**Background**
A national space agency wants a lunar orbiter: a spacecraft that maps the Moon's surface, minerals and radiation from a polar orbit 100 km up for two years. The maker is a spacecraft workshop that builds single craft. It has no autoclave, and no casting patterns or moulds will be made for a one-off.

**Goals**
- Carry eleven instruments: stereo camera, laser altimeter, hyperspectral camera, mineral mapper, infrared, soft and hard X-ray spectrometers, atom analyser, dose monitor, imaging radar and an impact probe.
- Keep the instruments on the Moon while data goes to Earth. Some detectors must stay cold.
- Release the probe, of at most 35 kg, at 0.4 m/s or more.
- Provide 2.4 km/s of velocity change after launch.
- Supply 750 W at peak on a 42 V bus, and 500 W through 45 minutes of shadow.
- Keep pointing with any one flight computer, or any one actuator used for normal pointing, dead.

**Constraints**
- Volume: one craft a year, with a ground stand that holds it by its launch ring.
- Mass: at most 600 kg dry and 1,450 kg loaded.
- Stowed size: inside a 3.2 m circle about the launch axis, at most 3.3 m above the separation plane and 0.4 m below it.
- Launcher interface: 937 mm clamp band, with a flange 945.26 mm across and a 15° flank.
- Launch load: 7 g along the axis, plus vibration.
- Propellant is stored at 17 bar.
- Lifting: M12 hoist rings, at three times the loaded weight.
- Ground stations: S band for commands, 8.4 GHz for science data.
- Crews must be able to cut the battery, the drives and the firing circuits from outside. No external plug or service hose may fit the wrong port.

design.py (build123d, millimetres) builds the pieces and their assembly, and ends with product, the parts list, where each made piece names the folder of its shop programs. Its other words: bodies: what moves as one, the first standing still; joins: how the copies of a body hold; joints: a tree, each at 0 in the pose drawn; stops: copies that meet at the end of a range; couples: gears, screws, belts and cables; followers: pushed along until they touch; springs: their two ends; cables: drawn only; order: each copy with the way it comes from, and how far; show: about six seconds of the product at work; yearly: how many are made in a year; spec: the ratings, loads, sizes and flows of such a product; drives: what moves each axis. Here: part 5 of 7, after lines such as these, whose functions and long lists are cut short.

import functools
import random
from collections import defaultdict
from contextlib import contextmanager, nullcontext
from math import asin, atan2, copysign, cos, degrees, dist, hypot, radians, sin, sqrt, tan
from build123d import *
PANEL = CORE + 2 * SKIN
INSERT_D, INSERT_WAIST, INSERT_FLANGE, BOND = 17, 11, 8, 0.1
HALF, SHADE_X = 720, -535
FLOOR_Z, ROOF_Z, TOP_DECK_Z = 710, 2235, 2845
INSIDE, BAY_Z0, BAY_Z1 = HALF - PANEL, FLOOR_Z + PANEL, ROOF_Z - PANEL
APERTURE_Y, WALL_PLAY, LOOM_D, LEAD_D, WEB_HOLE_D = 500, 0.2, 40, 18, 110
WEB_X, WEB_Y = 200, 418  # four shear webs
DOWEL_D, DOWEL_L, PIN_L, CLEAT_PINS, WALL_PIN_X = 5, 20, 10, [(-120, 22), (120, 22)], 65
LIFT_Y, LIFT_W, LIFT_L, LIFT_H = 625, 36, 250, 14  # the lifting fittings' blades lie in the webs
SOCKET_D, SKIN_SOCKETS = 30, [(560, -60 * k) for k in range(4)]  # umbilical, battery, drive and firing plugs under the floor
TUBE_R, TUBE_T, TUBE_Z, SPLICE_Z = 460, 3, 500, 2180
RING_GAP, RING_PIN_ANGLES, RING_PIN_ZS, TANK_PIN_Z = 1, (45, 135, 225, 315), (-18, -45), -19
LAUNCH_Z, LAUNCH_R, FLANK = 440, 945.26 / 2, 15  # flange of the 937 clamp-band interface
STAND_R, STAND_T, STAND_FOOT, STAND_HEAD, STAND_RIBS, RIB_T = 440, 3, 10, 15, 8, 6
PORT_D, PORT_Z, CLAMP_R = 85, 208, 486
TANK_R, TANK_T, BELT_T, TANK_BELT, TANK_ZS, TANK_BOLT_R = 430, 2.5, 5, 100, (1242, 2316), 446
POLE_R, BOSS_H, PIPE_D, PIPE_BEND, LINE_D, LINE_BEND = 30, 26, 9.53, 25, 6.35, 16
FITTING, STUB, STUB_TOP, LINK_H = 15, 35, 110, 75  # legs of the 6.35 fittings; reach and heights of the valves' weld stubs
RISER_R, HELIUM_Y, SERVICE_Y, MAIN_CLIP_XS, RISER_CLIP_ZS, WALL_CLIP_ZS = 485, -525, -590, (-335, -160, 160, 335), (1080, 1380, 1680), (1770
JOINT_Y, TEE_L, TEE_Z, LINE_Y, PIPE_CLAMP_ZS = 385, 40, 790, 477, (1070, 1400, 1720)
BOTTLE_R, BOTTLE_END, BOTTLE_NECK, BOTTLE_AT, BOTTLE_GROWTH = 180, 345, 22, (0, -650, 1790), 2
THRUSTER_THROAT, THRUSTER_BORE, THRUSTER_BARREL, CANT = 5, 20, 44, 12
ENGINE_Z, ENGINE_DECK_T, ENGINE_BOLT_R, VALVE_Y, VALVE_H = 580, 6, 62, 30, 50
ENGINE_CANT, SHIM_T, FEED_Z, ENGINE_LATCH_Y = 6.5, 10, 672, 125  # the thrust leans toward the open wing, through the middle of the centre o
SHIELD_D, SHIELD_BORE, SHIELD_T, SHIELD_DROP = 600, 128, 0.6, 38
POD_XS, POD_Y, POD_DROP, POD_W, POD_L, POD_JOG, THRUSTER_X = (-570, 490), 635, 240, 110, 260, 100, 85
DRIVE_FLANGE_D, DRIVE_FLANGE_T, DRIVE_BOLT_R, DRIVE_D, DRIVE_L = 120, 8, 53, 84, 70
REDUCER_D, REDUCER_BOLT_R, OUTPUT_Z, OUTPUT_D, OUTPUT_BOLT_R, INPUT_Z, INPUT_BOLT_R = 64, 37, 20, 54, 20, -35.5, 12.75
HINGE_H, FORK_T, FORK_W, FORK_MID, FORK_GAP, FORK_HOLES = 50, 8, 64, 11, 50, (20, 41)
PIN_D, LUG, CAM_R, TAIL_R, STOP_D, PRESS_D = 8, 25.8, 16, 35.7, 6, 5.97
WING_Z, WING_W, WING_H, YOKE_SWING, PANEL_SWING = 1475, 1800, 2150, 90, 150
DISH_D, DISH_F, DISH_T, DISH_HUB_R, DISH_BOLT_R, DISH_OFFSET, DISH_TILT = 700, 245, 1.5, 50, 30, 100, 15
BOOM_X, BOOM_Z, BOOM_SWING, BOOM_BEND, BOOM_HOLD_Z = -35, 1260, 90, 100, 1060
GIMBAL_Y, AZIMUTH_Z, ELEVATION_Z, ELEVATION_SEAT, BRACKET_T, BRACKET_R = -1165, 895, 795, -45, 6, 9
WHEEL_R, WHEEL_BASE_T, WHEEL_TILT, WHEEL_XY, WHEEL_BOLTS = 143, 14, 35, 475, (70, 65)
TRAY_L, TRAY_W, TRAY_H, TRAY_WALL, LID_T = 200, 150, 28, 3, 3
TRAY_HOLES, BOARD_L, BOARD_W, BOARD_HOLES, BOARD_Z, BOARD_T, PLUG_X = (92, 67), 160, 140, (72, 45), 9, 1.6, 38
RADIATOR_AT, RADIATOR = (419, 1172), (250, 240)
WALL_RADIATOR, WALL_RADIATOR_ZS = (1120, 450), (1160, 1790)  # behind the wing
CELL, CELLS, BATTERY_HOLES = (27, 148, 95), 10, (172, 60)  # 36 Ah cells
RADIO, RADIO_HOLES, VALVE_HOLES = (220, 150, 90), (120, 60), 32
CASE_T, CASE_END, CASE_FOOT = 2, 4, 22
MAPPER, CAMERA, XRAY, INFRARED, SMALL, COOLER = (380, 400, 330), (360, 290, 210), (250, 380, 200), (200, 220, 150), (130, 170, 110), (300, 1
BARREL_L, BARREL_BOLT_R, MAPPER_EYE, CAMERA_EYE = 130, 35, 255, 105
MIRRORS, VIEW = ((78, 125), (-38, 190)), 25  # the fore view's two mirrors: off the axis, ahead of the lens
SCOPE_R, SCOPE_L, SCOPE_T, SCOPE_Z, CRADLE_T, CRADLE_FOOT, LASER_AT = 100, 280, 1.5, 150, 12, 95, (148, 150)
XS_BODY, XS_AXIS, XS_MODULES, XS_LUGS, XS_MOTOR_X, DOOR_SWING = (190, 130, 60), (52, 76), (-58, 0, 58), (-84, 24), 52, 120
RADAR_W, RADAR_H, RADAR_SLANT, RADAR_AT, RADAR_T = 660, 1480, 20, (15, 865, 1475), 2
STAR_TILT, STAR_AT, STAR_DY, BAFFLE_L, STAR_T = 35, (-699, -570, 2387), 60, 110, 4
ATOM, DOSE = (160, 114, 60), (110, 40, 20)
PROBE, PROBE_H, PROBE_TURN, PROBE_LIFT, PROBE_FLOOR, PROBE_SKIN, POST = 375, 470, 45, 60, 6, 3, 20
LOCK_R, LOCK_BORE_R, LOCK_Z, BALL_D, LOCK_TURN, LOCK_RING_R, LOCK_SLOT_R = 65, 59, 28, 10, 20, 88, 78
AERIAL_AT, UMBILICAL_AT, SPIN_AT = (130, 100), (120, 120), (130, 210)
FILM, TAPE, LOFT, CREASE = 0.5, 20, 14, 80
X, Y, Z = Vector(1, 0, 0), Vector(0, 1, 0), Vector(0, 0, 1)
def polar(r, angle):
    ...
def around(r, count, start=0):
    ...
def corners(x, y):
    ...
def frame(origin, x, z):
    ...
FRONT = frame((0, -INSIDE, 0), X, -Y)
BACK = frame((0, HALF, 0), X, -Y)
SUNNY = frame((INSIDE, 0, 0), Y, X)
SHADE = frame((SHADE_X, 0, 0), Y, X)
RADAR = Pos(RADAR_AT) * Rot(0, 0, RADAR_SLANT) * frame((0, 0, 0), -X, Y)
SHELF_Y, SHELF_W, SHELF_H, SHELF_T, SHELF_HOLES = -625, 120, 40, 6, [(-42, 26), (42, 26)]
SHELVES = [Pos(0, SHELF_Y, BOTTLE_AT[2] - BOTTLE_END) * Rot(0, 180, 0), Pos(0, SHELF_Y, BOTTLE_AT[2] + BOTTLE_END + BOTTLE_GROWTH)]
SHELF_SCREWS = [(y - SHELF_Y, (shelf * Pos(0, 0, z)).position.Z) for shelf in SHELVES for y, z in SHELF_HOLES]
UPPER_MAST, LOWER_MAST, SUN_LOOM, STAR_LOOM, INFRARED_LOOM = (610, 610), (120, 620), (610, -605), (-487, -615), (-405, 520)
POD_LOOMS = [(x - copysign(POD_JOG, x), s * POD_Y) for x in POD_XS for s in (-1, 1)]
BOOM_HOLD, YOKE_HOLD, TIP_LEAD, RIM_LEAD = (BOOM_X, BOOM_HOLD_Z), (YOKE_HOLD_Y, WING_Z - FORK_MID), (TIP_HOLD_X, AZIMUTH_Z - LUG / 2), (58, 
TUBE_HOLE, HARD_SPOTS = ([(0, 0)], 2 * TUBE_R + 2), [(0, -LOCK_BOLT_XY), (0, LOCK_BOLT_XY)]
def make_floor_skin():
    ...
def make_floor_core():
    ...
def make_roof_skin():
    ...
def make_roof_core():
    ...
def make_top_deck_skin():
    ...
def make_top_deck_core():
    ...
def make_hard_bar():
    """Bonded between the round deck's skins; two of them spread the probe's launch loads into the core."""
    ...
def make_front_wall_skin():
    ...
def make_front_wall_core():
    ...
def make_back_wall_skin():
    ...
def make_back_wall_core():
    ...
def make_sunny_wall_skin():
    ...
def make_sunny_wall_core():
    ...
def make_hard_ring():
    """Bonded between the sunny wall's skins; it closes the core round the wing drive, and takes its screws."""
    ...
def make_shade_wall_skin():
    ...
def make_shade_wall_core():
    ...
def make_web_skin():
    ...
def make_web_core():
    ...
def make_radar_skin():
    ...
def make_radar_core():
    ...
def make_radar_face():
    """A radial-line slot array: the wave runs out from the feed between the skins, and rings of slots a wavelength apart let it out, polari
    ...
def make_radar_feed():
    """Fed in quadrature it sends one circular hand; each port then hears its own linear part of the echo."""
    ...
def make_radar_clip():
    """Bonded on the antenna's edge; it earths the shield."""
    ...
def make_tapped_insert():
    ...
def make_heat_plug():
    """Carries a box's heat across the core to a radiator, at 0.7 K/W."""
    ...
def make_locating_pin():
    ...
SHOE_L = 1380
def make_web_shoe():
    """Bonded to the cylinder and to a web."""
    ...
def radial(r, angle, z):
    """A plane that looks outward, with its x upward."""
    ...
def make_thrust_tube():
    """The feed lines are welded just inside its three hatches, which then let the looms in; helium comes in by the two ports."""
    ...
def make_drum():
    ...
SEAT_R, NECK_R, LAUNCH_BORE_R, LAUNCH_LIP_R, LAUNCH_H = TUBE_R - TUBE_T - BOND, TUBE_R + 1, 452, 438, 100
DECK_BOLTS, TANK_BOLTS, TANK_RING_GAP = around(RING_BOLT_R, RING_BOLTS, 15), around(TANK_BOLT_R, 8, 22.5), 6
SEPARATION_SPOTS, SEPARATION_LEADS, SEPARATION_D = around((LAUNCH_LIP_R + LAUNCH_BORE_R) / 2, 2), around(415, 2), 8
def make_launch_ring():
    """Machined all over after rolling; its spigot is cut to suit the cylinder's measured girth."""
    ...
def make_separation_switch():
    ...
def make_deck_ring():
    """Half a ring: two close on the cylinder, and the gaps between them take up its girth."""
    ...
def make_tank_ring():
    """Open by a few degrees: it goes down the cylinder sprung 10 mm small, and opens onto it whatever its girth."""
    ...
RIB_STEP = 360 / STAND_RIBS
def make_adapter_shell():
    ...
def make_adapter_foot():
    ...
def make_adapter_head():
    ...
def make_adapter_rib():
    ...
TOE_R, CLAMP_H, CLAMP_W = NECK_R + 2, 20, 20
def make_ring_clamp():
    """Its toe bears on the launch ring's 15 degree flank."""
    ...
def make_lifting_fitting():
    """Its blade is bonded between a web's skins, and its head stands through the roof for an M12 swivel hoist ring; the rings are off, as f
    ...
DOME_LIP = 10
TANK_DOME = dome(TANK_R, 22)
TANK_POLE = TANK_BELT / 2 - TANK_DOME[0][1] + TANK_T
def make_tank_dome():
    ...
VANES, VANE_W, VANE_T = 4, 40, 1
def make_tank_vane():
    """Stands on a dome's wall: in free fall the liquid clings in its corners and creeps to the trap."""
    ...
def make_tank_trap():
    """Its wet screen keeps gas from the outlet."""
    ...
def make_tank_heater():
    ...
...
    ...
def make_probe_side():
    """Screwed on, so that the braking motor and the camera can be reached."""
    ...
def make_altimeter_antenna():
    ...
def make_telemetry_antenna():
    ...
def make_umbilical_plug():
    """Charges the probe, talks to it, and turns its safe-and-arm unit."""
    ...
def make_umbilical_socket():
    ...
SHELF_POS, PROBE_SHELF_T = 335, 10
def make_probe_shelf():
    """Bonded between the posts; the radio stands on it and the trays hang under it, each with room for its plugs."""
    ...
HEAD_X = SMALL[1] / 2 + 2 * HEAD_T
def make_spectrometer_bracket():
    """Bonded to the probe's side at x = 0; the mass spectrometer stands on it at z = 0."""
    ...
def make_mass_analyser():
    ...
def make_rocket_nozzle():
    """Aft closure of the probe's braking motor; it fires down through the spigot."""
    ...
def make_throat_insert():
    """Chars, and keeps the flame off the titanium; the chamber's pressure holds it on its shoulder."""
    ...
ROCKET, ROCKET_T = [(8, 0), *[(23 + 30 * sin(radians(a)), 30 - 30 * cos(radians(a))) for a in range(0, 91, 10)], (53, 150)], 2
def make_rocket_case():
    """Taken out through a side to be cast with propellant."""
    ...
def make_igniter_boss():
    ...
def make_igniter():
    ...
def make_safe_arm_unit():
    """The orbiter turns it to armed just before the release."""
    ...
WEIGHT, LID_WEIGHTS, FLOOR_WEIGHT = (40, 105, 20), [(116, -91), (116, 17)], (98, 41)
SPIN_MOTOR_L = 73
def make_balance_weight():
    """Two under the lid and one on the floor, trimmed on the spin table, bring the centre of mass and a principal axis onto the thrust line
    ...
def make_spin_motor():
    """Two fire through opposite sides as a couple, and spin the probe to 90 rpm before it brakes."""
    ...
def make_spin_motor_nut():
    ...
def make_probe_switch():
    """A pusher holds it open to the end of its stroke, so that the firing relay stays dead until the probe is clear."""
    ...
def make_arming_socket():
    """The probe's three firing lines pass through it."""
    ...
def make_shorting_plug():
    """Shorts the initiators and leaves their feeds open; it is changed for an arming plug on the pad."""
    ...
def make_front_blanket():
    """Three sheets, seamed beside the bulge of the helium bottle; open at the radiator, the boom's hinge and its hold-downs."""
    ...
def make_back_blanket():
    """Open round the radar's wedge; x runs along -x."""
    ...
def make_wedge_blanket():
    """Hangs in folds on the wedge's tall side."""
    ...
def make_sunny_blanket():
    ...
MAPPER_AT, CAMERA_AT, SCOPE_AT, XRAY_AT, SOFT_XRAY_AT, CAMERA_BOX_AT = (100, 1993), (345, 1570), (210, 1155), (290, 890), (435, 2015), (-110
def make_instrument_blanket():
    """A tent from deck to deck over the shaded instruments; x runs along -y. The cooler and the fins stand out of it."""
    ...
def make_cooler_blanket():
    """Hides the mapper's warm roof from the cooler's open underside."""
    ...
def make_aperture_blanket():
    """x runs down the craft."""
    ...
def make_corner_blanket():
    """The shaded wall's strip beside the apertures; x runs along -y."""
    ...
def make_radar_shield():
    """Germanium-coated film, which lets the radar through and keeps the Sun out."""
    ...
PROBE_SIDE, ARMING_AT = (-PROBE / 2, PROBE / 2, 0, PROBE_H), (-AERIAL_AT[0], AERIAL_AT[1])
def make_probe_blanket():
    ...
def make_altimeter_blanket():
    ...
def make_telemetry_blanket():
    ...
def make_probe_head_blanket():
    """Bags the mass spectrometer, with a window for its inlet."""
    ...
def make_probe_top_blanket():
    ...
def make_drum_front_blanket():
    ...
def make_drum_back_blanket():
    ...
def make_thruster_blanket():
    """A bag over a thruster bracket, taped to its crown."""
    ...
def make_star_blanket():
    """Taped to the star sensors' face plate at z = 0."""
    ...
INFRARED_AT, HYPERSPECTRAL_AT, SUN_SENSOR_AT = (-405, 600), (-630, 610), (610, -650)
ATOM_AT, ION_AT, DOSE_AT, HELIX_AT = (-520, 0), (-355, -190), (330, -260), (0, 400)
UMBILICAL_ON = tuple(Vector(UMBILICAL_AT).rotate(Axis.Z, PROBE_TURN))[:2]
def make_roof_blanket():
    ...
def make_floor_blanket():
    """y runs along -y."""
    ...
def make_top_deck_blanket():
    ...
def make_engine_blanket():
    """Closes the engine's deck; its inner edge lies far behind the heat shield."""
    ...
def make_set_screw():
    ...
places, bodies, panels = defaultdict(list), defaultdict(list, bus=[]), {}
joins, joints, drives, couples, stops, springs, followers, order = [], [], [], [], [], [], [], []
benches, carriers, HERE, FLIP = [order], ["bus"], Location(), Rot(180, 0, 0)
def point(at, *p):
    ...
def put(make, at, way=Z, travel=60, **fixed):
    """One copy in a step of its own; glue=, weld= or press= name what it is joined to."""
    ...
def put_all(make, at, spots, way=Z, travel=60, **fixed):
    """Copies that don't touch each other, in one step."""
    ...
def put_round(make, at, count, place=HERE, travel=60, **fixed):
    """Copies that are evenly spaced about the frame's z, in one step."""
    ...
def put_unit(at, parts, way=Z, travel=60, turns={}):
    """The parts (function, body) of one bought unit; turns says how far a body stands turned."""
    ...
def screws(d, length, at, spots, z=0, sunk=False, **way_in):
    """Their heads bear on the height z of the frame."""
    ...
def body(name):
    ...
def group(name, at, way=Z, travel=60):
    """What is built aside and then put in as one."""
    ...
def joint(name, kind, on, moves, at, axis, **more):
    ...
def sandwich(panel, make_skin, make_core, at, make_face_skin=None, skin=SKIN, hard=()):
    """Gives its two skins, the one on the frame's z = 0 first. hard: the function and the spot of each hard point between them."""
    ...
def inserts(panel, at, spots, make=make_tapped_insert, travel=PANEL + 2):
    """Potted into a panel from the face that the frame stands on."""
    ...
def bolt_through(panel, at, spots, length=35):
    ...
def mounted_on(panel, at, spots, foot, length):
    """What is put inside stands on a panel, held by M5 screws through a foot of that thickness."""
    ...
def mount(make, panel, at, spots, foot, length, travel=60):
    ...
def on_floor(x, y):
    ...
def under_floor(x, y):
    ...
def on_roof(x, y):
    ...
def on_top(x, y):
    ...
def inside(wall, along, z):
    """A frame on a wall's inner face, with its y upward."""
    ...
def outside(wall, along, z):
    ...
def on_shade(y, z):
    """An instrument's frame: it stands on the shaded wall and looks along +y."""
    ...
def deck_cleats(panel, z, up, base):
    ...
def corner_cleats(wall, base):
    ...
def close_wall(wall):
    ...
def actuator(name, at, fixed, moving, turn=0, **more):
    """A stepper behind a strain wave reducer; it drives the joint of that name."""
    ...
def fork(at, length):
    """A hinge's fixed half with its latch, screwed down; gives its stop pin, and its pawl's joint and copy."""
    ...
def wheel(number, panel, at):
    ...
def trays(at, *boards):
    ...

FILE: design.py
def box(panel, at, *boards):
    with mounted_on(panel, at, corners(*TRAY_HOLES), len(boards) * TRAY_H + LID_T, 10 + 30 * len(boards)):
        trays(at, *boards)


def end_frame(at, size, side):
    """On an end plate's inner face, with z outward; side is 1 at the front."""
    return at * frame((0, side * (size[1] / 2 - CASE_END), 0), -side * X, side * Y)


def barrel(at, make_head=make_detector, make_tube=make_lens_barrel, within=None, travel=150):
    """A lens in its barrel, with what takes its image; it goes in from behind, or from under the case that it lies within."""
    with group("lens", within or at, -Z, travel):
        tube = put(make_tube, at)
        put(make_lens, at, glue=tube)
        if make_head:
            put(make_head, at, -Z, glue=tube)


def optical_case(at, size, eye, make_case, make_front, make_back, make_head, lens=True):
    front = end_frame(at, size, 1)
    shell_ = put(make_case, at)
    put(make_front, front, weld=shell_)
    put(make_back, end_frame(at, size, -1), weld=shell_)
    if lens:
        barrel(front * Pos(0, eye), make_head, within=at, travel=size[2])
    else:
        put(make_head, front * Pos(0, eye), -Y, size[2])
    put(make_lens_hood, front * Pos(0, eye, CASE_END))
    screws(4, 14, front * Pos(0, eye), BARREL_BOLTS, CASE_END + HOOD_FLANGE)
    return shell_


def instrument(name, panel, at, size, *makers, lens=True):
    with mounted_on(panel, at, case_feet(size), CASE_T, 12), group(name, at, travel=size[2]):
        optical_case(at, size, size[2] / 2, *makers, lens)


def tank(z, turn, gas_turn):
    """Gives its outlet pipe, which points along +y before the turn, its upper dome and its gas boss, whose port is turned further."""
    at = Pos(0, 0, z) * Rot(0, 0, turn)
    belt = put(make_tank_belt, at * Pos(0, 0, DOME_LIP - TANK_BELT / 2))
    for end, make_boss, port in ((at, make_tank_boss, 0), (at * FLIP, make_gas_boss, gas_turn)):
        bowl = end * Pos(0, 0, -TANK_BELT / 2)
        with group("dome", end, -Z):
            half = put(make_tank_dome, bowl)
            boss = put(make_boss, end * Pos(0, 0, -TANK_POLE) * FLIP * Rot(0, 0, port), weld=half)
            for k in range(VANES):
                put(make_tank_vane, bowl * Rot(0, 0, 45 + 360 * k / VANES), Vector(-1, 0, 2).normalized(), 40, weld=half)
            if make_boss is make_tank_boss:
                put(make_tank_trap, bowl * Pos(0, 0, TANK_DOME[0][1]), weld=half)
                outlet = put(make_outlet_pipe, at * Pos(0, 0, SOCKET - TANK_POLE - BOSS_H), -Z, 200, weld=boss)
        joins.append([half, belt, "weld"])
    put(make_tank_flange, Pos(0, 0, z) * Rot(0, 0, 90), travel=520, weld=belt)
    put_round(make_tank_heater, Pos(0, 0, z) * Rot(0, 0, 150), 2, glue=belt)
    return outlet, half, boss


def floor_clip(side, x, y, way=X):
    return put(make_floor_clip, side * frame((x, y, BAY_Z0), way, Z), glue=floor_top)


def wall_clip(z, tube, way=Z, **held):
    """For the fuel tank's helium, on the cylinder's inside."""
    return put(make_wall_clip, Location(radial(SEAT_R, 90 + GAS_LINE_ANGLE, z)) * FLIP, way, 150, glue=tube, **held)


def main_line(make, side, x, y, way, **fixed):
    """A straight line that is slid in along x, against way, until its far end is at x."""
    return put(make, side * frame((x, y, TEE_Z), Z, way), travel=LONG_L, **fixed)


def ring_pins(z, r, rings):
    """r is their inner ends' radius; each stands flush with the cylinder's far face."""
    for angle, ring in zip(RING_PIN_ANGLES, rings):
        put(make_locating_pin, Location(radial(r, angle, z)), travel=15, glue=ring)


def tank_ring(z, tube, travel):
    ring = put(make_tank_ring, Pos(0, 0, z) * Rot(0, 0, 90 + TANK_RING_GAP / 2), travel=travel, glue=tube)
    ring_pins(z + TANK_PIN_Z, TUBE_R - BOND - PIN_L, [ring] * 4)


def deck_ring(z, tube, way=Y):
    """Gives the half that lies at each pin's angle."""
    left, right = (put(make_deck_ring, Pos(0, 0, z) * Rot(0, 0, turn + RING_GAP / 2), way, 520, glue=tube) for turn in (90, 270))
    return right, left, left, right


def pin_deck_ring(z, halves):
    for dz in RING_PIN_ZS:
        ring_pins(z + dz, TUBE_R - TUBE_T + BOND, halves)


def mast(panel, at):
    with mounted_on(panel, at, MAST_BOLTS, 5, 16):
        tube = put(make_antenna_mast, at)
    put(make_s_band_antenna, at * Pos(0, 0, MAST_H), glue=tube)


# ---- ground adapter, cylinder and propulsion
foot = put(make_adapter_foot, HERE)
stand = put(make_adapter_shell, Pos(0, 0, STAND_FOOT), weld=foot)
head = put(make_adapter_head, Pos(0, 0, LAUNCH_Z), weld=stand)
for k in range(STAND_RIBS):
    put(make_adapter_rib, Rot(0, 0, k * RIB_STEP) * frame((STAND_R, RIB_T / 2, STAND_FOOT), X, -Y), X, 100, weld=[stand, foot, head])
launch_ring = put(make_launch_ring, Pos(0, 0, LAUNCH_Z))
put_all(make_separation_switch, Pos(0, 0, LAUNCH_Z), SEPARATION_SPOTS, glue=launch_ring)
for k in range(STAND_RIBS):
    put(make_ring_clamp, Rot(0, 0, (k + 0.5) * RIB_STEP) * Pos(0, 0, LAUNCH_Z), X)
screws(8, 35, Pos(0, 0, LAUNCH_Z), around(CLAMP_R, STAND_RIBS, RIB_STEP / 2), CLAMP_H)
thrust_tube = put(make_thrust_tube, Pos(0, 0, TUBE_Z), glue=launch_ring)

tank_ring(ENGINE_Z, thrust_tube, SPLICE_Z - TUBE_Z)
engine, SIDES = Pos(0, 0, ENGINE_Z), (Rot(0, 0, 180), HERE)  # oxidiser, fuel
OXIDISER_SIDE, FUEL_SIDE = SIDES
SHIM_TOP = ENGINE * Pos(0, 0, 2 * SHIM_T + ENGINE_DECK_T / cos(radians(ENGINE_CANT)))
with group("engine", HERE, travel=SPLICE_Z):
    injector = put(make_injector, ENGINE)
    chamber = put(make_chamber, ENGINE * Pos(0, 0, CHAMBER_Z), -Z, weld=injector)
    put(make_nozzle, ENGINE * Pos(0, 0, CHAMBER_Z + THROAT_Z - 1) * FLIP, weld=chamber)
    put(make_engine_isolator, ENGINE)
    put(make_engine_shim, ENGINE)
    with group("engine deck", ENGINE):
        engine_deck = put(make_engine_deck, engine)
        put(make_engine_blanket, engine * Pos(0, 0, -FILM), -Z, glue=engine_deck)
    put(make_engine_shim, SHIM_TOP * Rot(0, 180, 0), -Z)
    screws(5, 40, SHIM_TOP, ENGINE_BOLTS)
    tees = []
    for side, valve in zip(SIDES, put_all(make_propellant_valve, ENGINE * Pos(0, 0, 12), ENGINE_VALVES)):
        elbow, at = put(make_engine_elbow, ENGINE * side, weld=valve), side * engine * Pos(0, ENGINE_LATCH_Y, ENGINE_DECK_T)
        latch_valve = put(make_engine_latch_valve, at, Y, weld=elbow)
        screws(5, 12, at, VALVE_FEET, 6)
        tees.append(put(make_pipe_tee, side * frame((0, JOINT_Y, TEE_Z), -X, Y), weld=put(make_engine_pipe, side, weld=latch_valve)))
    put_all(make_shield_spacer, engine, SHIELD_SCREWS, -Z)
    for side in SIDES:
        put(make_heat_shield, side * engine * Pos(0, 0, -SHIELD_DROP), X, SHIELD_D / 2)
    screws(4, 45, engine * FLIP, SHIELD_SCREWS, SHIELD_DROP + SHIELD_T)
screws(5, 14, engine, TANK_BOLTS, ENGINE_DECK_T)
tank_ring(TANK_ZS[0], thrust_tube, SPLICE_Z - TANK_ZS[0] + 40)
GAS_WAYS = [Rot(0, 0, 180 + s * GAS_PORT_ANGLE) for s in (1, -1)]
with group("oxidiser tank", HERE, travel=SPLICE_Z - TUBE_Z):
    oxidiser_outlet, oxidiser_dome, gas_boss = tank(TANK_ZS[0], 180, GAS_PORT_ANGLE)
    oxidiser_gas = put(make_oxidiser_gas_pipe, GAS_WAYS[0] * frame((0, GAS_SOCKET_R, GAS_Z), X, Y), weld=gas_boss)
screws(5, 12, Pos(0, 0, TANK_ZS[0]), TANK_BOLTS, TANK_FLANGE_T)
normal = over_dome(BRIDGE_STEP)[0]
clip = put(make_dome_clip, Pos(0, 0, TANK_ZS[0]) * Rot(0, 0, 90) * frame(gas_corner(BRIDGE_STEP) - normal * CLIP_H, X, normal), glue=oxidiser_dome)
bridge = put(make_gas_bridge, HERE, travel=SPLICE_Z - GAS_Z + 10, snap=clip)
wall_clip(WALL_CLIP_ZS[0], thrust_tube, X, clamp=bridge)

# ---- floor, webs, helium bottle and thrusters
pin_deck_ring(FLOOR_Z, deck_ring(FLOOR_Z, thrust_tube))
with group("floor", HERE, travel=1600):
    floor_under, floor_top = sandwich("Floor", make_floor_skin, make_floor_core, Pos(0, 0, FLOOR_Z))
    deck_cleats("Floor", BAY_Z0, Z, floor_top)
    put(make_floor_blanket, Pos(0, 0, FLOOR_Z) * FLIP, glue=floor_under)
    for (x, y), (make_socket, make_plug) in zip(SKIN_SOCKETS, ((make_ground_socket, make_ground_cap), (make_skin_socket, make_safing_plug), (make_drive_socket, make_drive_plug), (make_firing_socket, make_firing_plug))):
        put(make_socket, under_floor(x, y), glue=panels["Floor"][1])
        put(make_plug, under_floor(x, y))
bolt_through("Floor", on_floor(0, 0), DECK_BOLTS)
put(make_oxidiser_line, OXIDISER_SIDE, Y, 150, weld=[oxidiser_outlet, tees[0]])


def floor_valve(make, at):
    """A service valve, potted in the floor, with its hose thread outside."""
    return inserts("Floor", at, [(0, 0)], make, 50)[0]


# Each propellant: a fill valve, and a latch valve ahead of its thrusters
main_tees = []
for side, tee, make_valve in zip(SIDES, tees, (make_fill_valve, make_fuel_fill_valve)):
    ends = [put(make_branch_pipe, side, Y, 120, weld=tee), floor_valve(make_valve, side * on_floor(BRANCH_X, FILL_Y))]
    fill_tee = put(make_line_tee, side * frame((BRANCH_X, FILL_Y, TEE_Z), Y, -Z), -Z, weld=ends)
    with mounted_on("Floor", side * on_floor(BRANCH_X, LATCH_Y), VALVE_FEET, 6, 16):
        latch_valve = put(make_latch_valve, side * on_floor(BRANCH_X, LATCH_Y), Y, weld=fill_tee)
    main_tees.append(put(make_line_tee, side * frame((BRANCH_X, MAIN_Y, TEE_Z), X, -Y), -Z, weld=latch_valve))

def gas_tee(x, unit, make_valve):
    """On a helium unit's upper stub; its branch goes to a service valve."""
    tee = put(make_line_tee, frame((x, HELIUM_Y, GAS_TEE_Z), Z, -Y), X, weld=unit)
    put(make_service_pipe, Pos(x, 0, 0), weld=[tee, floor_valve(make_valve, on_floor(x, SERVICE_Y))])
    return tee


regulator = mount(make_regulator, "Floor", on_floor(0, HELIUM_Y) * Rot(0, 0, 90), VALVE_FEET, 6, 16)
bottle_tee = gas_tee(0, regulator, make_helium_fill_valve)
for s, way, inside_, make_valve in zip((1, -1), GAS_WAYS, (oxidiser_gas, bridge), (make_oxidiser_vent_valve, make_fuel_vent_valve)):
    check = mount(make_check_valve, "Floor", on_floor(s * CHECK_X, HELIUM_Y) * Rot(0, 0, s * 90), VALVE_FEET, 6, 16)
    put(make_short_line, frame((s * STUB, HELIUM_Y, BAY_Z0 + LINK_H), Z, s * X), X, weld=[regulator, check])
    ends = [gas_tee(s * CHECK_X, check, make_valve), inside_]
    clips = [put(make_line_clip, way * Location(radial(TUBE_R, 90, z)), glue=thrust_tube) for z in RISER_CLIP_ZS]
    put(make_gas_riser, way, Y, weld=ends, snap=clips)
web_cores = []
for sx, sy in corners(1, 1):
    shoe = put(make_web_shoe, frame((0, 0, BAY_Z0 + 15 + SHOE_L / 2), sx * X, sx * sy * Z), sx * sy * Z, 1500, glue=thrust_tube)
    at = frame((sx * (WEB_X + PANEL / 2) - sy * PANEL / 2, 0, 0), sy * Y, sy * X)
    with group("web", at, X, 320):
        skins = sandwich("Web", make_web_skin, make_web_core, at)
        put_all(make_tapped_insert, at * Pos(0, 0, PANEL), SHELF_SCREWS, glue=panels["Web"][1])
        put(make_lifting_fitting, Pos(sx * (WEB_X + PANEL / 2), sy * LIFT_Y, BAY_Z1), travel=LIFT_L + 10, glue=skins)
    web_cores.append(panels["Web"][1])
    joins += [[skins[sx != sy], shoe, "glue"], [web_cores[-1], floor_top, "glue"]]
bottle = Pos(BOTTLE_AT)
with group("helium bottle", HERE, -Y, 300):
    bottle_neck = put(make_helium_bottle, bottle)
    put(make_bottle_shelf, SHELVES[0])
    put(make_bottle_nut, SHELVES[0] * Pos(0, BOTTLE_AT[1] - SHELF_Y, SHELF_T))
    put(make_bottle_shelf, SHELVES[1])
    put(make_bottle_pipe, HERE, -Z, weld=[bottle_neck, bottle_tee])
for s in (-1, 1):
    for spots, up in ((SHELF_SCREWS[:2], -1), (SHELF_SCREWS[2:], 1)):
        screws(5, 16, frame((s * WEB_X, 0, 0), -s * Y, -s * X), [(s * y, z) for y, z in spots], SHELF_T, path=[[-s * 30, 0, 0], [0, 0, up * 25], [0, -200, 0]])
PODS = [under_floor(x, s * POD_Y) for x in POD_XS for s in (-1, 1)]
POD_CROWN = Pos(0, 0, POD_DROP) * Rot(0, 0, 90) * FLIP
risers = {}
for pod, (x, y) in zip(PODS, POD_LOOMS):
    crown = pod * POD_CROWN
    with mounted_on("Floor", pod, POD_FEET, POD_T, 14), group("thrusters", pod, travel=100):
        bracket, valves = put(make_thruster_plate, crown), []
        legs = [put(make_thruster_leg, pod * Rot(0, 0, turn), X, weld=bracket) for turn in (0, 180)]
        for seat in THRUSTER_SEATS:
            at = crown * seat
            put(make_thruster_isolator, at)
            valves.append(put_unit(at * Pos(0, 0, THRUSTER_TOP), [(make_thruster_valve, "bus"), (make_thruster, "bus")], travel=THRUSTER_TOP + BARRIER_L + THRUSTER_L)[0])
            screws(4, 20, at * Rot(0, 180, 0), THRUSTER_BOLTS, POD_T)
        for dy in (-INLET_Y, INLET_Y):
            at = crown * Pos(0, dy, 0)
            feeds = [put(make_thruster_pipe, at * Rot(0, 0, turn), Z.rotate(Axis.Y, -CANT), 40, weld=valve) for turn, valve in zip((0, 180), valves)]
            tee = put(make_line_tee, at * Pos(0, 0, POD_CORNER.Z), weld=feeds)
            risers[x, y + dy] = put(make_pod_riser, at * Rot(0, 0, 180 * (x > 0)), weld=tee)
    put(make_thruster_blanket, pod, travel=POD_DROP + 10, glue=[bracket, *legs])

# The mains are slid in through the webs and their clips, and closed on the pods' risers
main_ends = []
for side, tee in zip(SIDES, main_tees):
    near, far = ([floor_clip(side, x, y) for x in MAIN_CLIP_XS] for y in (MAIN_Y, FAR_MAIN_Y))
    back, on = (main_line(make_middle_line, side, BRANCH_X + s * FITTING, MAIN_Y, s * X, weld=tee, clamp=clips) for s, clips in ((-1, near[:2]), (1, near[2])))
    long_ = main_line(make_long_line, side, CROSSING_X - FITTING, FAR_MAIN_Y, -X, clamp=far[:3])
    forks = [put(make_line_tee, side * frame((CROSSING_X, y, TEE_Z), X, branch), X, 30, weld=line) for y, branch, line in ((MAIN_Y, -Y, on), (FAR_MAIN_Y, Z, long_))]
    for y, line, tee, clip in zip((MAIN_Y, FAR_MAIN_Y), (back, long_), forks, (near[3], far[3])):
        ends = [line, main_line(make_short_line, side, CROSSING_X + FITTING, y, X, weld=tee, clamp=clip)]
        main_ends.append((y, *ends) if side is FUEL_SIDE else (-y, *ends[::-1]))
    runs = [(Vector(a), Vector(b)) for a, b in zip(CROSSING_PIPE[1:4], CROSSING_PIPE[2:5])]
    clips = [floor_clip(side, *tuple((a + b) / 2)[:2], (b - a).normalized()) for a, b in runs]
    put(make_crossing_pipe, side, travel=100, weld=forks, snap=clips)
for y, shaded, sunny in main_ends:
    closure = put(make_short_line, frame((-MAIN_END, y, TEE_Z), Z, -X), X, weld=shaded)
    for x, line in ((-MAIN_END - SHORT_L - FITTING, closure), (MAIN_END + FITTING, sunny)):
        put(make_line_elbow, frame((x, y, TEE_Z), -copysign(1, x) * X, -Z), -Z, weld=[line, risers[x, y]])
mast("Floor", under_floor(*LOWER_MAST))
WHEELS = [("Floor", Rot(0, 0, a) * on_floor(hypot(WHEEL_XY, WHEEL_XY), 0)) for a in (-45, 45)] + [("Roof", Rot(0, 0, a) * Pos(hypot(WHEEL_XY, WHEEL_XY), 0, BAY_Z1) * FLIP) for a in (-45, 45)]
for k in (0, 1):
    wheel(k + 1, *WHEELS[k])

# ---- drum, upper tank, roof and round deck
roof_ring = deck_ring(BAY_Z1, thrust_tube, Z)
drum = put(make_drum, Pos(0, 0, SPLICE_Z), glue=roof_ring[:2])
pin_deck_ring(BAY_Z1, roof_ring)
tank_ring(TANK_ZS[1], drum, TOP_DECK_Z - SPLICE_Z)
clips = [wall_clip(z, tube) for z, tube in zip(WALL_CLIP_ZS[1:], (thrust_tube, drum))]
with group("fuel tank", HERE, travel=1100):
    fuel_outlet, fuel_dome, gas_boss = tank(TANK_ZS[1], 0, GAS_LINE_ANGLE)
    at, (normal, _, held) = Pos(0, 0, TANK_ZS[1]) * Rot(0, 0, GAS_LINE_ANGLE), over_dome(SHOULDER_STEP)
    clip = put(make_dome_clip, at * frame(held - normal * CLIP_H, SHOULDER_WAY, normal), glue=fuel_dome)
    put(make_fuel_gas_pipe, at, Y, weld=[gas_boss, bridge], clamp=clips, snap=clip)
screws(5, 12, Pos(0, 0, TANK_ZS[1]), TANK_BOLTS, TANK_FLANGE_T)
saddles = [frame((0, LINE_Y, z), X, Y) for z in PIPE_CLAMP_ZS]
for at in saddles:
    put(make_pipe_saddle, at, glue=thrust_tube)
fuel_line = put(make_fuel_line, FUEL_SIDE, Y, 120, weld=[fuel_outlet, tees[1]])
for at in saddles:
    put(make_pipe_cap, at, clamp=fuel_line)
    screws(5, 20, at, SADDLE_SCREWS, CAP_H)
with group("roof", HERE, travel=900):
    roof_under, roof_top = sandwich("Roof", make_roof_skin, make_roof_core, Pos(0, 0, BAY_Z1))
    deck_cleats("Roof", BAY_Z1, -Z, roof_under)
    for k in (2, 3):
        wheel(k + 1, *WHEELS[k])
    put(make_roof_blanket, on_roof(0, 0), glue=roof_top)
bolt_through("Roof", on_roof(0, 0), DECK_BOLTS)
joins += [[core, roof_under, "glue"] for core in web_cores]
pin_deck_ring(TOP_DECK_Z, deck_ring(TOP_DECK_Z, drum))
with group("round deck", HERE):
    _, deck_top = sandwich("Top deck", make_top_deck_skin, make_top_deck_core, Pos(0, 0, TOP_DECK_Z), hard=[(make_hard_bar, spot) for spot in HARD_SPOTS])
bolt_through("Top deck", on_top(0, 0), DECK_BOLTS)
put(make_top_deck_blanket, on_top(0, 0), glue=deck_top)
put(make_drum_front_blanket, HERE, -Y, 750, glue=roof_top)
put(make_drum_back_blanket, HERE, Y, 750, glue=roof_top)

# ---- the four walls, each with its equipment
BATTERY = inside("Front wall", *RADIATOR_AT)
with group("front wall", HERE, -Y, 150):
    inner, front_skin = sandwich("Front wall", make_front_wall_skin, make_front_wall_core, FRONT)
    corner_cleats("Front wall", inner)
    put(make_radiator, outside("Front wall", *RADIATOR_AT), glue=front_skin)
    inserts("Front wall", BATTERY, [(x, y) for x in (-80, 0, 80) for y in (-45, 45)], make_heat_plug)
    with mounted_on("Front wall", BATTERY, corners(*BATTERY_HOLES), 8, 20), group("battery", BATTERY):
        cradle, upright = put(make_battery_frame, BATTERY), lambda x, z=BATTERY_FLOOR: BATTERY * frame((x, 0, z), Y, X)
        cells = [put(make_cell, BATTERY * Pos((k + 0.5) * CELL_PITCH - CELLS_L / 2, 0, BATTERY_FLOOR), travel=110, glue=cradle) for k in range(CELLS)]
        for k in range(CELLS + 1):
            put(make_cell_pad, upright(k * CELL_PITCH - CELLS_L / 2), Y, 110, glue=cells[min(k, CELLS - 1)])
        put(make_cell_presser, upright(STACK_END), Y, 110, glue=cradle)
        screws(6, 20, upright(STACK_END + PRESSER_T + 20, 0), PRESSER_SCREWS)
        for k in range(1, CELLS):
            put(make_battery_fuse if k == CELLS / 2 else make_cell_link, BATTERY * Pos(k * CELL_PITCH - CELLS_L / 2, TERMINAL_Y * (-1) ** k, BATTERY_FLOOR + CELL[2] + TERMINAL_H), weld=cells[k - 1:k + 1])
        put(make_battery_heater, BATTERY * frame((0, BATTERY_Y, BATTERY_H / 2 + 4), X, Y), glue=cradle)
close_wall("Front wall")

RECORDERS, RADAR_UNIT, UHF_RECEIVER = [inside("Back wall", 0, z) for z in (1400, 1650, 1900)], inside("Back wall", 450, 1300), inside("Back wall", 450, 1600)
with group("back wall", HERE, Y, 150):
    back_skin, inner = sandwich("Back wall", make_back_wall_skin, make_back_wall_core, BACK)
    corner_cleats("Back wall", inner)
    for at in RECORDERS:
        box("Back wall", at, make_processor_board)
    for make, at in ((make_radar_unit, RADAR_UNIT), (make_uhf_receiver, UHF_RECEIVER)):
        mount(make, "Back wall", at, corners(*RADIO_HOLES), 4, 14)
close_wall("Back wall")

WING_DRIVE = frame((INSIDE, 0, WING_Z), Y, X)
COMPUTERS, POWER_BOX = [inside("Sunny wall", y, 1750) for y in (-300, 300)], inside("Sunny wall", -300, 1250)
DRIVER_BOXES, FIRING_BOX = [inside("Sunny wall", 300, z) for z in (1250, 1500)], inside("Sunny wall", -300, 1500)
TRANSMITTER, GYRO, *TRANSPONDERS = (inside("Sunny wall", 0, z) for z in (1240, 1710, 1010, 1940))
with group("sunny wall", HERE, X, 150):
    _, sunny_skin = sandwich("Sunny wall", make_sunny_wall_skin, make_sunny_wall_core, SUNNY, hard=[(make_hard_ring, (0, WING_Z))])
    for at in COMPUTERS:
        box("Sunny wall", at, make_processor_board, make_processor_board)
    for at in (POWER_BOX, TRANSMITTER, GYRO, *TRANSPONDERS):
        inserts("Sunny wall", at, corners(45, 35), make_heat_plug)
    for make, at in ((make_transmitter, TRANSMITTER), (make_gyro_package, GYRO), *[(make_transponder, at) for at in TRANSPONDERS]):
        mount(make, "Sunny wall", at, corners(*RADIO_HOLES), 4, 14)
    put_all(make_wall_radiator, outside("Sunny wall", 0, 0), [(0, z) for z in WALL_RADIATOR_ZS], glue=sunny_skin)
    box("Sunny wall", POWER_BOX, make_power_board, make_power_board)
    box("Sunny wall", FIRING_BOX, make_firing_board)
    for at in DRIVER_BOXES:
        box("Sunny wall", at, make_driver_board, make_driver_board)
    with group("wing drive", HERE, -X):
        actuator("wing drive", WING_DRIVE, "bus", "wing root", after={"panel hinge": PANEL_SWING, "yoke hinge": YOKE_SWING})
    screws(5, 20, WING_DRIVE * FLIP, DRIVE_BOLTS, DRIVE_FLANGE_T)
close_wall("Sunny wall")

PAYLOAD_BOX, CAMERA_BOX = inside("Shade wall", -480, 1550), on_shade(*CAMERA_BOX_AT)
MAPPER_ON, CAMERA_ON, SCOPE_ON, XRAY_ON = (on_shade(*at) for at in (MAPPER_AT, CAMERA_AT, SCOPE_AT, XRAY_AT))
SOFT_XRAY = frame((SHADE_X - XS_STANDOFF, *SOFT_XRAY_AT), -Z, Y)
COOLER_ON = MAPPER_ON * Pos(0, COOLER_Y, MAPPER[2] + COOLER_POST)
COOLER_FRONT = end_frame(COOLER_ON, COOLER, 1)
with group("shaded wall", HERE, -X, 300):
    shade_skin, _ = sandwich("Shade wall", make_shade_wall_skin, make_shade_wall_core, SHADE)
    box("Shade wall", PAYLOAD_BOX, make_power_board, make_processor_board)
    with group("laser altimeter", SCOPE_ON):
        tube_at = SCOPE_ON * frame((0, 0, SCOPE_Z), X, Y)
        scope = put(make_telescope_tube, tube_at * Rot(0, 0, 90))
        put(make_telescope_mirror, tube_at, -Z, glue=scope)
        receiver_at = tube_at * Pos(0, 0, -MIRROR_FLANGE) * Rot(0, 180, 0)
        put(make_laser_receiver, receiver_at)
        screws(4, 12, receiver_at, BARREL_BOLTS, 5)
        with group("spider", tube_at):
            spider = put(make_telescope_spider, tube_at * Pos(0, 0, SCOPE_L - 6), glue=scope)
            put(make_secondary_mirror, tube_at * Pos(0, 0, SCOPE_L - 6), -Z, glue=spider)
        cradles = [put(make_telescope_cradle, SCOPE_ON * Pos(0, y), -Z, 200, glue=scope) for y in CRADLE_YS]
        put(make_laser, SCOPE_ON * frame((LASER_AT[0], 20, LASER_AT[1]), X, Y), travel=280, glue=cradles)
    bolt_through("Shade wall", SCOPE_ON * Pos(0, 0, -PANEL) * Rot(0, 180, 0), [(x, y) for x, _ in CRADLE_HOLES for y in CRADLE_YS])
close_wall("Shade wall")
box("Shade wall", CAMERA_BOX, make_processor_board, make_processor_board, make_processor_board)
with mounted_on("Shade wall", MAPPER_ON, case_feet(MAPPER), CASE_T, 12), group("mineral mapper", MAPPER_ON, travel=400):
    case_ = optical_case(MAPPER_ON, MAPPER, MAPPER_EYE, make_mapper_case, make_mapper_front, make_mapper_back, make_mapper_telescope, lens=False)
    spectrograph = put(make_mapper_spectrograph, MAPPER_ON, -Z, MAPPER[2] + 10)
    screws(5, 12, MAPPER_ON, GRATING_SCREWS, MAPPER[2])
    rod = put(make_cold_rod, MAPPER_ON * Pos(COLD_FINGER), glue=spectrograph)
    put(make_cooler_blanket, MAPPER_ON * Pos(0, 0, MAPPER[2]), travel=COOLER_POST + COOLER[2], glue=case_)
    put_all(make_cooler_post, COOLER_ON * Pos(0, 0, -COOLER_POST), case_feet(COOLER))
    screws(5, 10, COOLER_ON * FLIP, case_feet(COOLER), COOLER_POST + CASE_T)
    with group("cooler", COOLER_ON, travel=COOLER[2] + 10):
        cooler = put(make_cooler_case, COOLER_ON, glue=rod)
        for side in (-1, 1):
            put(make_cooler_end, end_frame(COOLER_ON, COOLER, side), weld=cooler)
        put_all(make_cooler_post, COOLER_FRONT * Pos(0, 0, CASE_END), SHADE_POSTS)
        screws(5, 12, COOLER_FRONT * Rot(0, 180, 0), SHADE_POSTS)
    screws(5, 10, COOLER_ON, case_feet(COOLER), CASE_T)
with mounted_on("Shade wall", CAMERA_ON, case_feet(CAMERA), BENCH_T + CASE_T, 20), group("stereo camera", CAMERA_ON, travel=400):
    bench, top = put(make_camera_bench, CAMERA_ON), CAMERA_ON * Pos(0, 0, BENCH_T)
    for s in (-1, 1):
        first, second = (Vector(s * x, y) for x, y in MIRRORS)
        for here, rays in ((first, (Vector(polar(1, 90 - s * VIEW)), second - first)), (second, (first - second, -second))):
            normal = rays[0].normalized() + rays[1].normalized()
            at = top * Pos(here.X, here.Y + CASE_END - CAMERA[1] / 2) * Rot(0, 0, degrees(atan2(normal.Y, normal.X)) - 90)
            put(make_fold_mirror, at, travel=120, glue=put(make_mirror_post, at, travel=160, glue=bench))
    with group("camera case", top, travel=220):
        case_ = put(make_camera_case, top)
        put(make_camera_front, end_frame(top, CAMERA, 1), weld=case_)
        put(make_camera_back, end_frame(top, CAMERA, -1), weld=case_)
        eye = top * frame((0, -CAMERA[1] / 2, CAMERA_EYE), -X, Y)
        barrel(eye, make_camera_detector, make_camera_barrel)
        screws(4, 10, eye, BARREL_BOLTS, CASE_END)
with mounted_on("Shade wall", XRAY_ON, case_feet(XRAY), CASE_T, 12), group("hard X-ray spectrometer", XRAY_ON, travel=400):
    case_, front = put(make_hard_xray_case, XRAY_ON), end_frame(XRAY_ON, XRAY, 1)
    put(make_hard_xray_front, front, weld=case_)
    put(make_hard_xray_back, end_frame(XRAY_ON, XRAY, -1), weld=case_)
    for k in (1, 2):
        put(make_hard_xray_collimator, front * Pos(0, 0, -k * GRID_T), -Y, 200)
    put(make_hard_xray_detector, front * Pos(0, 0, -2 * GRID_T), -Y, 200)
    put(make_hard_xray_collimator, front * Pos(0, 0, CASE_END))
    screws(4, 60, front, GRID_SCREWS, CASE_END + GRID_T)
    top = XRAY_ON * frame((0, 0, XRAY[2]), -X, Y)
    put(make_hard_xray_radiator, top * Pos(0, STRAP[1]), Y, glue=put(make_radiator_pedestal, top, Y, glue=case_))
bracket_at = frame((SHADE_X, *SOFT_XRAY_AT), Y, -X)

with mounted_on("Shade wall", bracket_at, [(-y, x) for x, y in XS_FEET], XS_BRACKET_T, 14), group("soft X-ray spectrometer", bracket_at, travel=400):
    put(make_soft_xray_housing, SOFT_XRAY)
    for x in XS_MODULES:
        at = SOFT_XRAY * Pos(x, XS_MODULE_Y, XS_BODY[2])
        with group("detector module", at):
            put(make_soft_xray_detector, at, -Z, glue=put(make_soft_xray_collimator, at))
        screws(3, 12, at, XS_SCREWS, 4.5)
    motor_at = SOFT_XRAY * frame((XS_MOTOR_X, *XS_AXIS), Y, -X)
    motor, motor_shaft = put_unit(motor_at, [(make_door_motor, "bus"), (make_door_motor_shaft, "door")], -Z)
    screws(2.5, 8, motor_at, MOTOR_BOLTS, 4)
    with body("door"):
        put(make_xray_door, SOFT_XRAY)
        put(make_door_shaft, SOFT_XRAY * frame((XS_LUGS[0] - 4, *XS_AXIS), Y, X), -Z, XS_SHAFT_L + 5, glue=motor_shaft)
        put_all(make_set_screw, SOFT_XRAY * Pos(0, XS_AXIS[0], XS_AXIS[1] + XS_SHAFT_D / 2 + 3.985), [(x, 0) for x in XS_KNUCKLES], travel=10)
    put(make_soft_xray_bracket, bracket_at, -X)
    screws(4, 12, SOFT_XRAY * FLIP, XS_BACK, XS_BRACKET_T)
APERTURE_ON = frame((SHADE_X, APERTURE_Y, 0), Z, -X)
GUSSETS, SILL_ON = [frame((SHADE_X, APERTURE_Y - APERTURE_T, z), -Z, -X) for z in GUSSET_ZS], on_floor(SILL_X, APERTURE_Y + SILL[1] / 2)
for at in GUSSETS:
    inserts("Shade wall", at, GUSSET_SCREWS)
with mounted_on("Floor", SILL_ON, SILL_SCREWS, SILL[2], 20), mounted_on("Shade wall", APERTURE_ON, APERTURE_FEET, APERTURE_T, 12), group("aperture plate", APERTURE_ON, Y, 250):
    aperture_plate = put(make_aperture_plate, APERTURE_ON)
    for at in GUSSETS:
        put(make_aperture_gusset, at, Y, weld=aperture_plate)
    put(make_aperture_sill, SILL_ON, Y, weld=aperture_plate)
for at in GUSSETS:
    screws(5, 12, at, GUSSET_SCREWS, GUSSET_T)
joint("X-ray door", "hinge", "bus", "door", motor_at, Z, range=[0, DOOR_SWING])
drives.append({"joint": "X-ray door", "by": [motor, motor_shaft], "rated": 0.25, "peak": 0.4, "speed": 12})

# ---- blankets of the bus, and what stands on it outside
put(make_corner_blanket, frame((SHADE_X, 0, 0), -Y, -X), travel=400, glue=shade_skin)
put(make_aperture_blanket, frame((SHADE_X, APERTURE_Y, 0), -Z, Y), travel=250, glue=aperture_plate)
SMALL_MAKERS = make_small_case, make_small_front, make_small_back
with mounted_on("Floor", on_floor(*HYPERSPECTRAL_AT), case_feet(SMALL), CASE_T, 12), group("hyperspectral camera", HERE, Y, 250):
    optical_case(on_floor(*HYPERSPECTRAL_AT), SMALL, SMALL[2] / 2, *SMALL_MAKERS, make_wedge_detector)
put(make_instrument_blanket, frame((-HALF, 0, 0), -Y, -X), travel=400, glue=[front_skin, panels["Floor"][1], panels["Roof"][1]])
put(make_cooler_shade, COOLER_FRONT * Pos(0, 0, CASE_END + COOLER_POST))
screws(5, 10, COOLER_FRONT, SHADE_POSTS, CASE_END + COOLER_POST + CASE_T)
instrument("infrared spectrometer", "Roof", on_roof(*INFRARED_AT), INFRARED, make_infrared_case, make_infrared_front, make_infrared_back, make_infrared_spectrograph)
star_foot = on_roof(*STAR_AT[:2])
CHEEK_FEET = [(x, s * (STAR_W / 2 + out)) for out, x in CHEEK_SCREWS for s in (-1, 1)]
with mounted_on("Roof", star_foot, STAR_FEET, STAR_T, 14), mounted_on("Roof", star_foot, CHEEK_FEET, CHEEK_T, 14), group("star sensors", HERE, -X, 350):
    star_bracket = put(make_star_bracket, star_foot)
    for s, make in ((-1, make_star_front_cheek), (1, make_star_back_cheek)):
        put(make, star_foot * Pos(0, s * STAR_W / 2, 0) * Rot(0, 0, s * 90), X, weld=star_bracket)
    baffles = []
    for s in (-1, 1):
        barrel(STAR * Pos(0, s * STAR_DY, -STAR_T))
        baffles.append(put(make_star_baffle, STAR * Pos(0, s * STAR_DY)))
        screws(4, 14, STAR * Pos(0, s * STAR_DY), BARREL_BOLTS, HOOD_FLANGE)
put(make_star_blanket, STAR * Pos(0, 0, BAFFLE_L + STAR_FACE_T), travel=200, glue=put(make_star_face, STAR * Pos(0, 0, BAFFLE_L), glue=baffles))
mast("Roof", on_roof(*UPPER_MAST))
mount(make_sun_sensor, "Roof", on_roof(*SUN_SENSOR_AT), VALVE_FEET, 6, 16)
wedge = mount(make_radar_wedge, "Back wall", frame((0, HALF, RADAR_AT[2]), X, Y), RADAR_FEET, RADAR_T, 12)
put(make_back_blanket, frame((0, HALF, 0), -X, Y), travel=260, glue=back_skin)
put(make_wedge_blanket, frame((RADAR_ENDS[1][0] + RADAR_T, HALF, RADAR_AT[2]), Y, X), glue=wedge)
with group("radar antenna", RADAR):
    radar_back, radar_face = sandwich("Radar", make_radar_skin, make_radar_core, RADAR, make_radar_face)
    put(make_radar_feed, RADAR, -Z, glue=radar_back)
    for s in (-1, 1):
        put_all(make_radar_clip, RADAR * frame((s * RADAR_W / 2, 0, PANEL / 2), Y, s * X), [(y, 0) for y in (-560, 0, 560)], glue=panels["Radar"][1])
    put(make_radar_shield, RADAR * Pos(0, 0, PANEL), glue=radar_face)
joins.append([radar_back, wedge, "glue"])
put(make_front_blanket, outside("Front wall", 0, 0), travel=120, glue=front_skin)
put(make_sunny_blanket, outside("Sunny wall", 0, 0), glue=sunny_skin)

# ---- round deck and impact probe
atom_at = on_top(*ATOM_AT) * Rot(0, 0, 180)
with mounted_on("Top deck", atom_at, ATOM_FEET, 5, 16), group("atom analyser", atom_at):
    analyser = put(make_atom_analyser, atom_at)
    put(make_atom_detector, atom_at, -Z, glue=analyser)
    nose = atom_at * Pos(ATOM_HEAD_X, 0, ATOM[2] - 15)
    put_all(make_insulating_washer, nose, DEFLECTOR_SCREWS)
    put(make_atom_deflector, nose * Pos(0, 0, WASHER_H))
    screws(5, 20, nose, DEFLECTOR_SCREWS, WASHER_H + DEFLECTOR_T)
instrument("ion monitor", "Top deck", on_top(*ION_AT), SMALL, *SMALL_MAKERS, make_ion_analyser, lens=False)
with mounted_on("Top deck", on_top(*DOSE_AT), DOSE_FEET, 3, 14), group("dose monitor", HERE):
    put(make_dose_detector, on_top(*DOSE_AT), -Z, glue=put(make_dose_monitor, on_top(*DOSE_AT)))
former = put(make_helix_former, on_top(*HELIX_AT) * Pos(0, 0, HELIX_BASE_T), glue=mount(make_helix_base, "Top deck", on_top(*HELIX_AT), HELIX_FEET, HELIX_BASE_T, 20))
put(make_helix, on_top(*HELIX_AT) * Pos(0, 0, HELIX_BASE_T + 10), travel=150, glue=former)

LOCK, PROBE_ON = on_top(0, 0), on_top(0, 0) * Rot(0, 0, PROBE_TURN) * Pos(0, 0, PROBE_LIFT)
with group("ball lock", LOCK):
    lock_base, lock = put(make_lock_base, LOCK), put(make_lock_body, LOCK)
    screws(5, 16, LOCK * FLIP, [(x, -y) for x, y in CAGE_BOLTS], sunk=True)
screws(5, 25, LOCK, LOCK_BOLTS, LOCK_BASE_T)
mount(make_umbilical_plug, "Top deck", on_top(*UMBILICAL_ON), VALVE_FEET, 6, 16)
with body("probe"):
    spigot = put(make_probe_spigot, LOCK)
balls, UNLOCKED = [], {"pin puller": PULL, "lock ring": LOCK_TURN}
BALLS_OUT = {f"ball {k + 1}": BALL_TRAVEL for k in range(len(BALL_ANGLES))}
for k, angle in enumerate(BALL_ANGLES, 1):
    at = LOCK * Rot(0, 0, angle) * Pos(BALL_R, 0, LOCK_Z)
    with body(f"ball {k}"):
        balls.append(put(make_lock_ball, at, X, 30))
    joint(f"ball {k}", "slide", "bus", f"ball {k}", at, X, range=[0, BALL_TRAVEL], after=UNLOCKED, holds_by="load")  # the ring holds it in, then the spigot's cone pushes it out
with body("lock ring"):
    lock_ring = put(make_lock_ring, LOCK)
    put(make_spring_pin, LOCK * Pos(*RING_POST, LOCK_SHOULDER + 0.2), glue=lock_ring)
guides = put_all(make_guide_screw, LOCK * Pos(0, 0, LOCK_SHOULDER), [polar(LOCK_SLOT_R, a) for a in SLOT_ANGLES])
put(make_anchor_post, LOCK * Pos(ANCHOR), press=lock_base)
pull = (Vector(ANCHOR) - Vector(RING_POST)).normalized()
spring_at = LOCK * frame(Vector(*RING_POST, LOCK_SPRING_Z) + pull * STOP_D / 2, Z, pull)
springs.append({"copy": put(make_lock_spring, spring_at, X), "from": ["lock ring", point(spring_at, 0, 0, 0)], "to": ["bus", point(spring_at, 0, 0, LOCK_SPRING_L)]})
PULLER = LOCK * Rot(0, 0, PULLER_ANGLE)
with mounted_on("Top deck", PULLER, PULLER_FEET, 5, 16):
    puller, puller_pin = put_unit(PULLER, [(make_pin_puller, "bus"), (make_puller_pin, "puller pin")], X, 20)
pushers = []
for k, spot in enumerate(KICK_SPOTS, 1):
    at, name = LOCK * Pos(*spot, KICK_Z), f"pusher {k}"
    springs.append({"copy": put(make_kick_spring, at), "from": ["bus", point(at, 0, 0, 0)], "to": [name, point(at, 0, 0, KICK_L)]})
    with body(name):
        pushers.append(put(make_pusher, at))
    stops.append({"joint": name, "at": KICK_STROKE, "between": [pushers[-1], put(make_pusher_screw, at)]})
    joint(name, "slide", "bus", name, at * Pos(0, 0, KICK_L / 2), Z, range=[0, KICK_STROKE])
joint("pin puller", "slide", "bus", "puller pin", PULLER * Pos(PULLER_R, 0, LOCK_Z), X, range=[0, PULL], holds_by=[puller, puller_pin])
joint("lock ring", "hinge", "bus", "lock ring", LOCK * Pos(0, 0, LOCK_Z), Z, range=[0, LOCK_TURN], after={"pin puller": PULL}, holds_by=[puller_pin, lock_ring])
# The balls hold the probe until the ring turns; then the pushers throw it off, weightless
joint("probe release", "slide", "bus", "probe", LOCK * Pos(0, 0, LOCK_Z), Z, range=[0, 300], comes_out=True, after={**UNLOCKED, **BALLS_OUT}, holds_by="load")
stops.append({"joint": "probe release", "at": 0, "between": [spigot, lock]})
stops.append({"joint": "lock ring", "at": LOCK_TURN, "between": [lock_ring, guides[0]]})
stops += [{"joint": name, "at": BALL_TRAVEL, "between": [ball, lock_ring]} for name, ball in zip(BALLS_OUT, balls)]

with body("probe"):
    deck, post_spots = PROBE_ON * Pos(0, 0, PROBE_FLOOR), corners(POST_XY, POST_XY)
    with group("probe frame", PROBE_ON):
        probe_floor = put(make_probe_floor, deck * FLIP)
        put(make_umbilical_socket, PROBE_ON * Pos(UMBILICAL_AT), -Z, glue=probe_floor)
        put_all(make_probe_switch, PROBE_ON, PROBE_SWITCHES, glue=probe_floor)
        put(make_balance_weight, deck * Pos(FLOOR_WEIGHT), glue=probe_floor)
        posts = put_round(make_probe_post, deck, 4, Pos(post_spots[0]))
        screws(5, 16, PROBE_ON * FLIP, post_spots, sunk=True)
        eye = deck * Pos(PROBE_EYE) * FLIP
        barrel(eye)
        screws(4, 12, eye, BARREL_BOLTS, PROBE_FLOOR)
    screws(5, 16, deck, SPIGOT_BOLTS, sunk=True)
    followers += [{"joint": f"pusher {k}", "between": [pusher, probe_floor], "toward": 1} for k, pusher in enumerate(pushers, 1)]
    with group("braking motor", deck):
        aft_closure = put(make_rocket_nozzle, deck)
        put(make_throat_insert, deck, glue=aft_closure)
        rocket = put(make_rocket_case, deck * Pos(0, 0, 156) * FLIP, -Z, weld=aft_closure)  # by electron beam
        put(make_igniter_boss, deck * Pos(0, 0, 156 + ROCKET_T), weld=rocket)
        IGNITER = deck * Pos(0, 0, 166 + ROCKET_T)
        put(make_igniter, IGNITER)
        put(make_safe_arm_unit, IGNITER)
    screws(5, 12, deck, ROCKET_BOLTS, 6)
    RADIO_ON, PROBE_BOX = deck * Pos(0, 0, SHELF_POS + PROBE_SHELF_T) * PROBE_GEAR, deck * Pos(0, 0, SHELF_POS) * PROBE_GEAR * Rot(0, 180, 0)
    with group("probe shelf", deck, travel=250):
        put(make_probe_shelf, deck * Pos(0, 0, SHELF_POS), glue=posts)
        put(make_probe_radio, RADIO_ON)
        screws(5, 12, RADIO_ON, corners(*RADIO_HOLES), 4)
        trays(PROBE_BOX, make_power_board, make_processor_board, make_firing_board)
        screws(5, 95, PROBE_BOX, corners(*TRAY_HOLES), 3 * TRAY_H + LID_T)
    faces = [PROBE_ON * Rot(0, 0, 90 * k) * frame((-PROBE / 2, 0, 0), -Y, -X) for k in range(4)]
    sides = []
    for k, face in enumerate(faces):
        with group("spin motor", face, travel=SPIN_MOTOR_L + 10) if k % 2 else nullcontext():
            sides.append(put(make_probe_side, face * Pos(0, PROBE_FLOOR, -PROBE_SKIN)))
            if k % 2:
                put(make_spin_motor, face * Pos(SPIN_AT), -Z)
                put(make_spin_motor_nut, face * Pos(SPIN_AT))
        screws(4, 12, face * Pos(0, PROBE_FLOOR), SIDE_SCREWS, sunk=True)
    ARMING = faces[3] * Pos(ARMING_AT)
    put(make_arming_socket, ARMING, glue=sides[3])
    put(make_shorting_plug, ARMING)
    AERIALS = faces[1] * Pos(AERIAL_AT), faces[2] * Pos(-AERIAL_AT[0], AERIAL_AT[1])
    put(make_altimeter_antenna, AERIALS[0], glue=sides[1])
    put(make_telemetry_antenna, AERIALS[1], glue=sides[2])
    with group("probe lid", PROBE_ON):
        at = PROBE_ON * Pos(0, 0, PROBE_H - PROBE_FLOOR)
        lid = put(make_probe_lid, at)
        put_all(make_balance_weight, at * Pos(0, 0, -WEIGHT[2]), LID_WEIGHTS, -Z, glue=lid)
    screws(5, 16, PROBE_ON, post_spots, PROBE_H, sunk=True)
    outrigger = PROBE_ON * frame((-PROBE / 2, *HEAD_AT), -X, Z)
    with group("mass spectrometer", outrigger, X):
        put(make_mass_analyser, outrigger, glue=put(make_spectrometer_bracket, outrigger, glue=sides[0]))
        at = outrigger * Pos(HEAD_X, 0) * Rot(0, 0, -90)
        with group("spectrometer case", at, travel=80):
            case_ = put(make_small_case, at)
            for side in (-1, 1):
                put(make_small_back, end_frame(at, SMALL, side), weld=case_)
        screws(5, 8, at, case_feet(SMALL), CASE_T)
    for make, face, side in zip((make_probe_head_blanket, make_altimeter_blanket, make_telemetry_blanket, make_probe_blanket), faces, sides):
        put(make, face, travel=200, glue=side)
    put(make_probe_top_blanket, PROBE_ON * Pos(0, 0, PROBE_H), glue=lid)

# ---- boom, gimbal and dish
BOOM_HINGE = frame((BOOM_X, BOOM_Y, BOOM_Z), -Y, X)

AZIMUTH = frame((BOOM_X, GIMBAL_Y, AZIMUTH_Z), -X, -Z)
GIMBAL = Pos(BOOM_X, GIMBAL_Y, AZIMUTH_Z - OUTPUT_Z)
ELEVATION = GIMBAL * frame((ELEVATION_SEAT, 0, -GIMBAL_DROP), Y, X)
DISH_ARM = GIMBAL * Pos(ELEVATION_SEAT + OUTPUT_Z, 0, -GIMBAL_DROP) * Rot(DISH_TILT, 0, 0)
DISH_BACK = DISH_ARM * Pos(DISH_X, 0, -DISH_OFFSET)
pad = frame((BOOM_X + FORK_MID, -HALF, BOOM_Z), -Z, -Y)
inserts("Front wall", pad, corners(*FORK_HOLES))
put(make_boom_pad, pad)
boom_fork, boom_hold = fork(BOOM_HINGE, 40), outside("Front wall", *BOOM_HOLD)
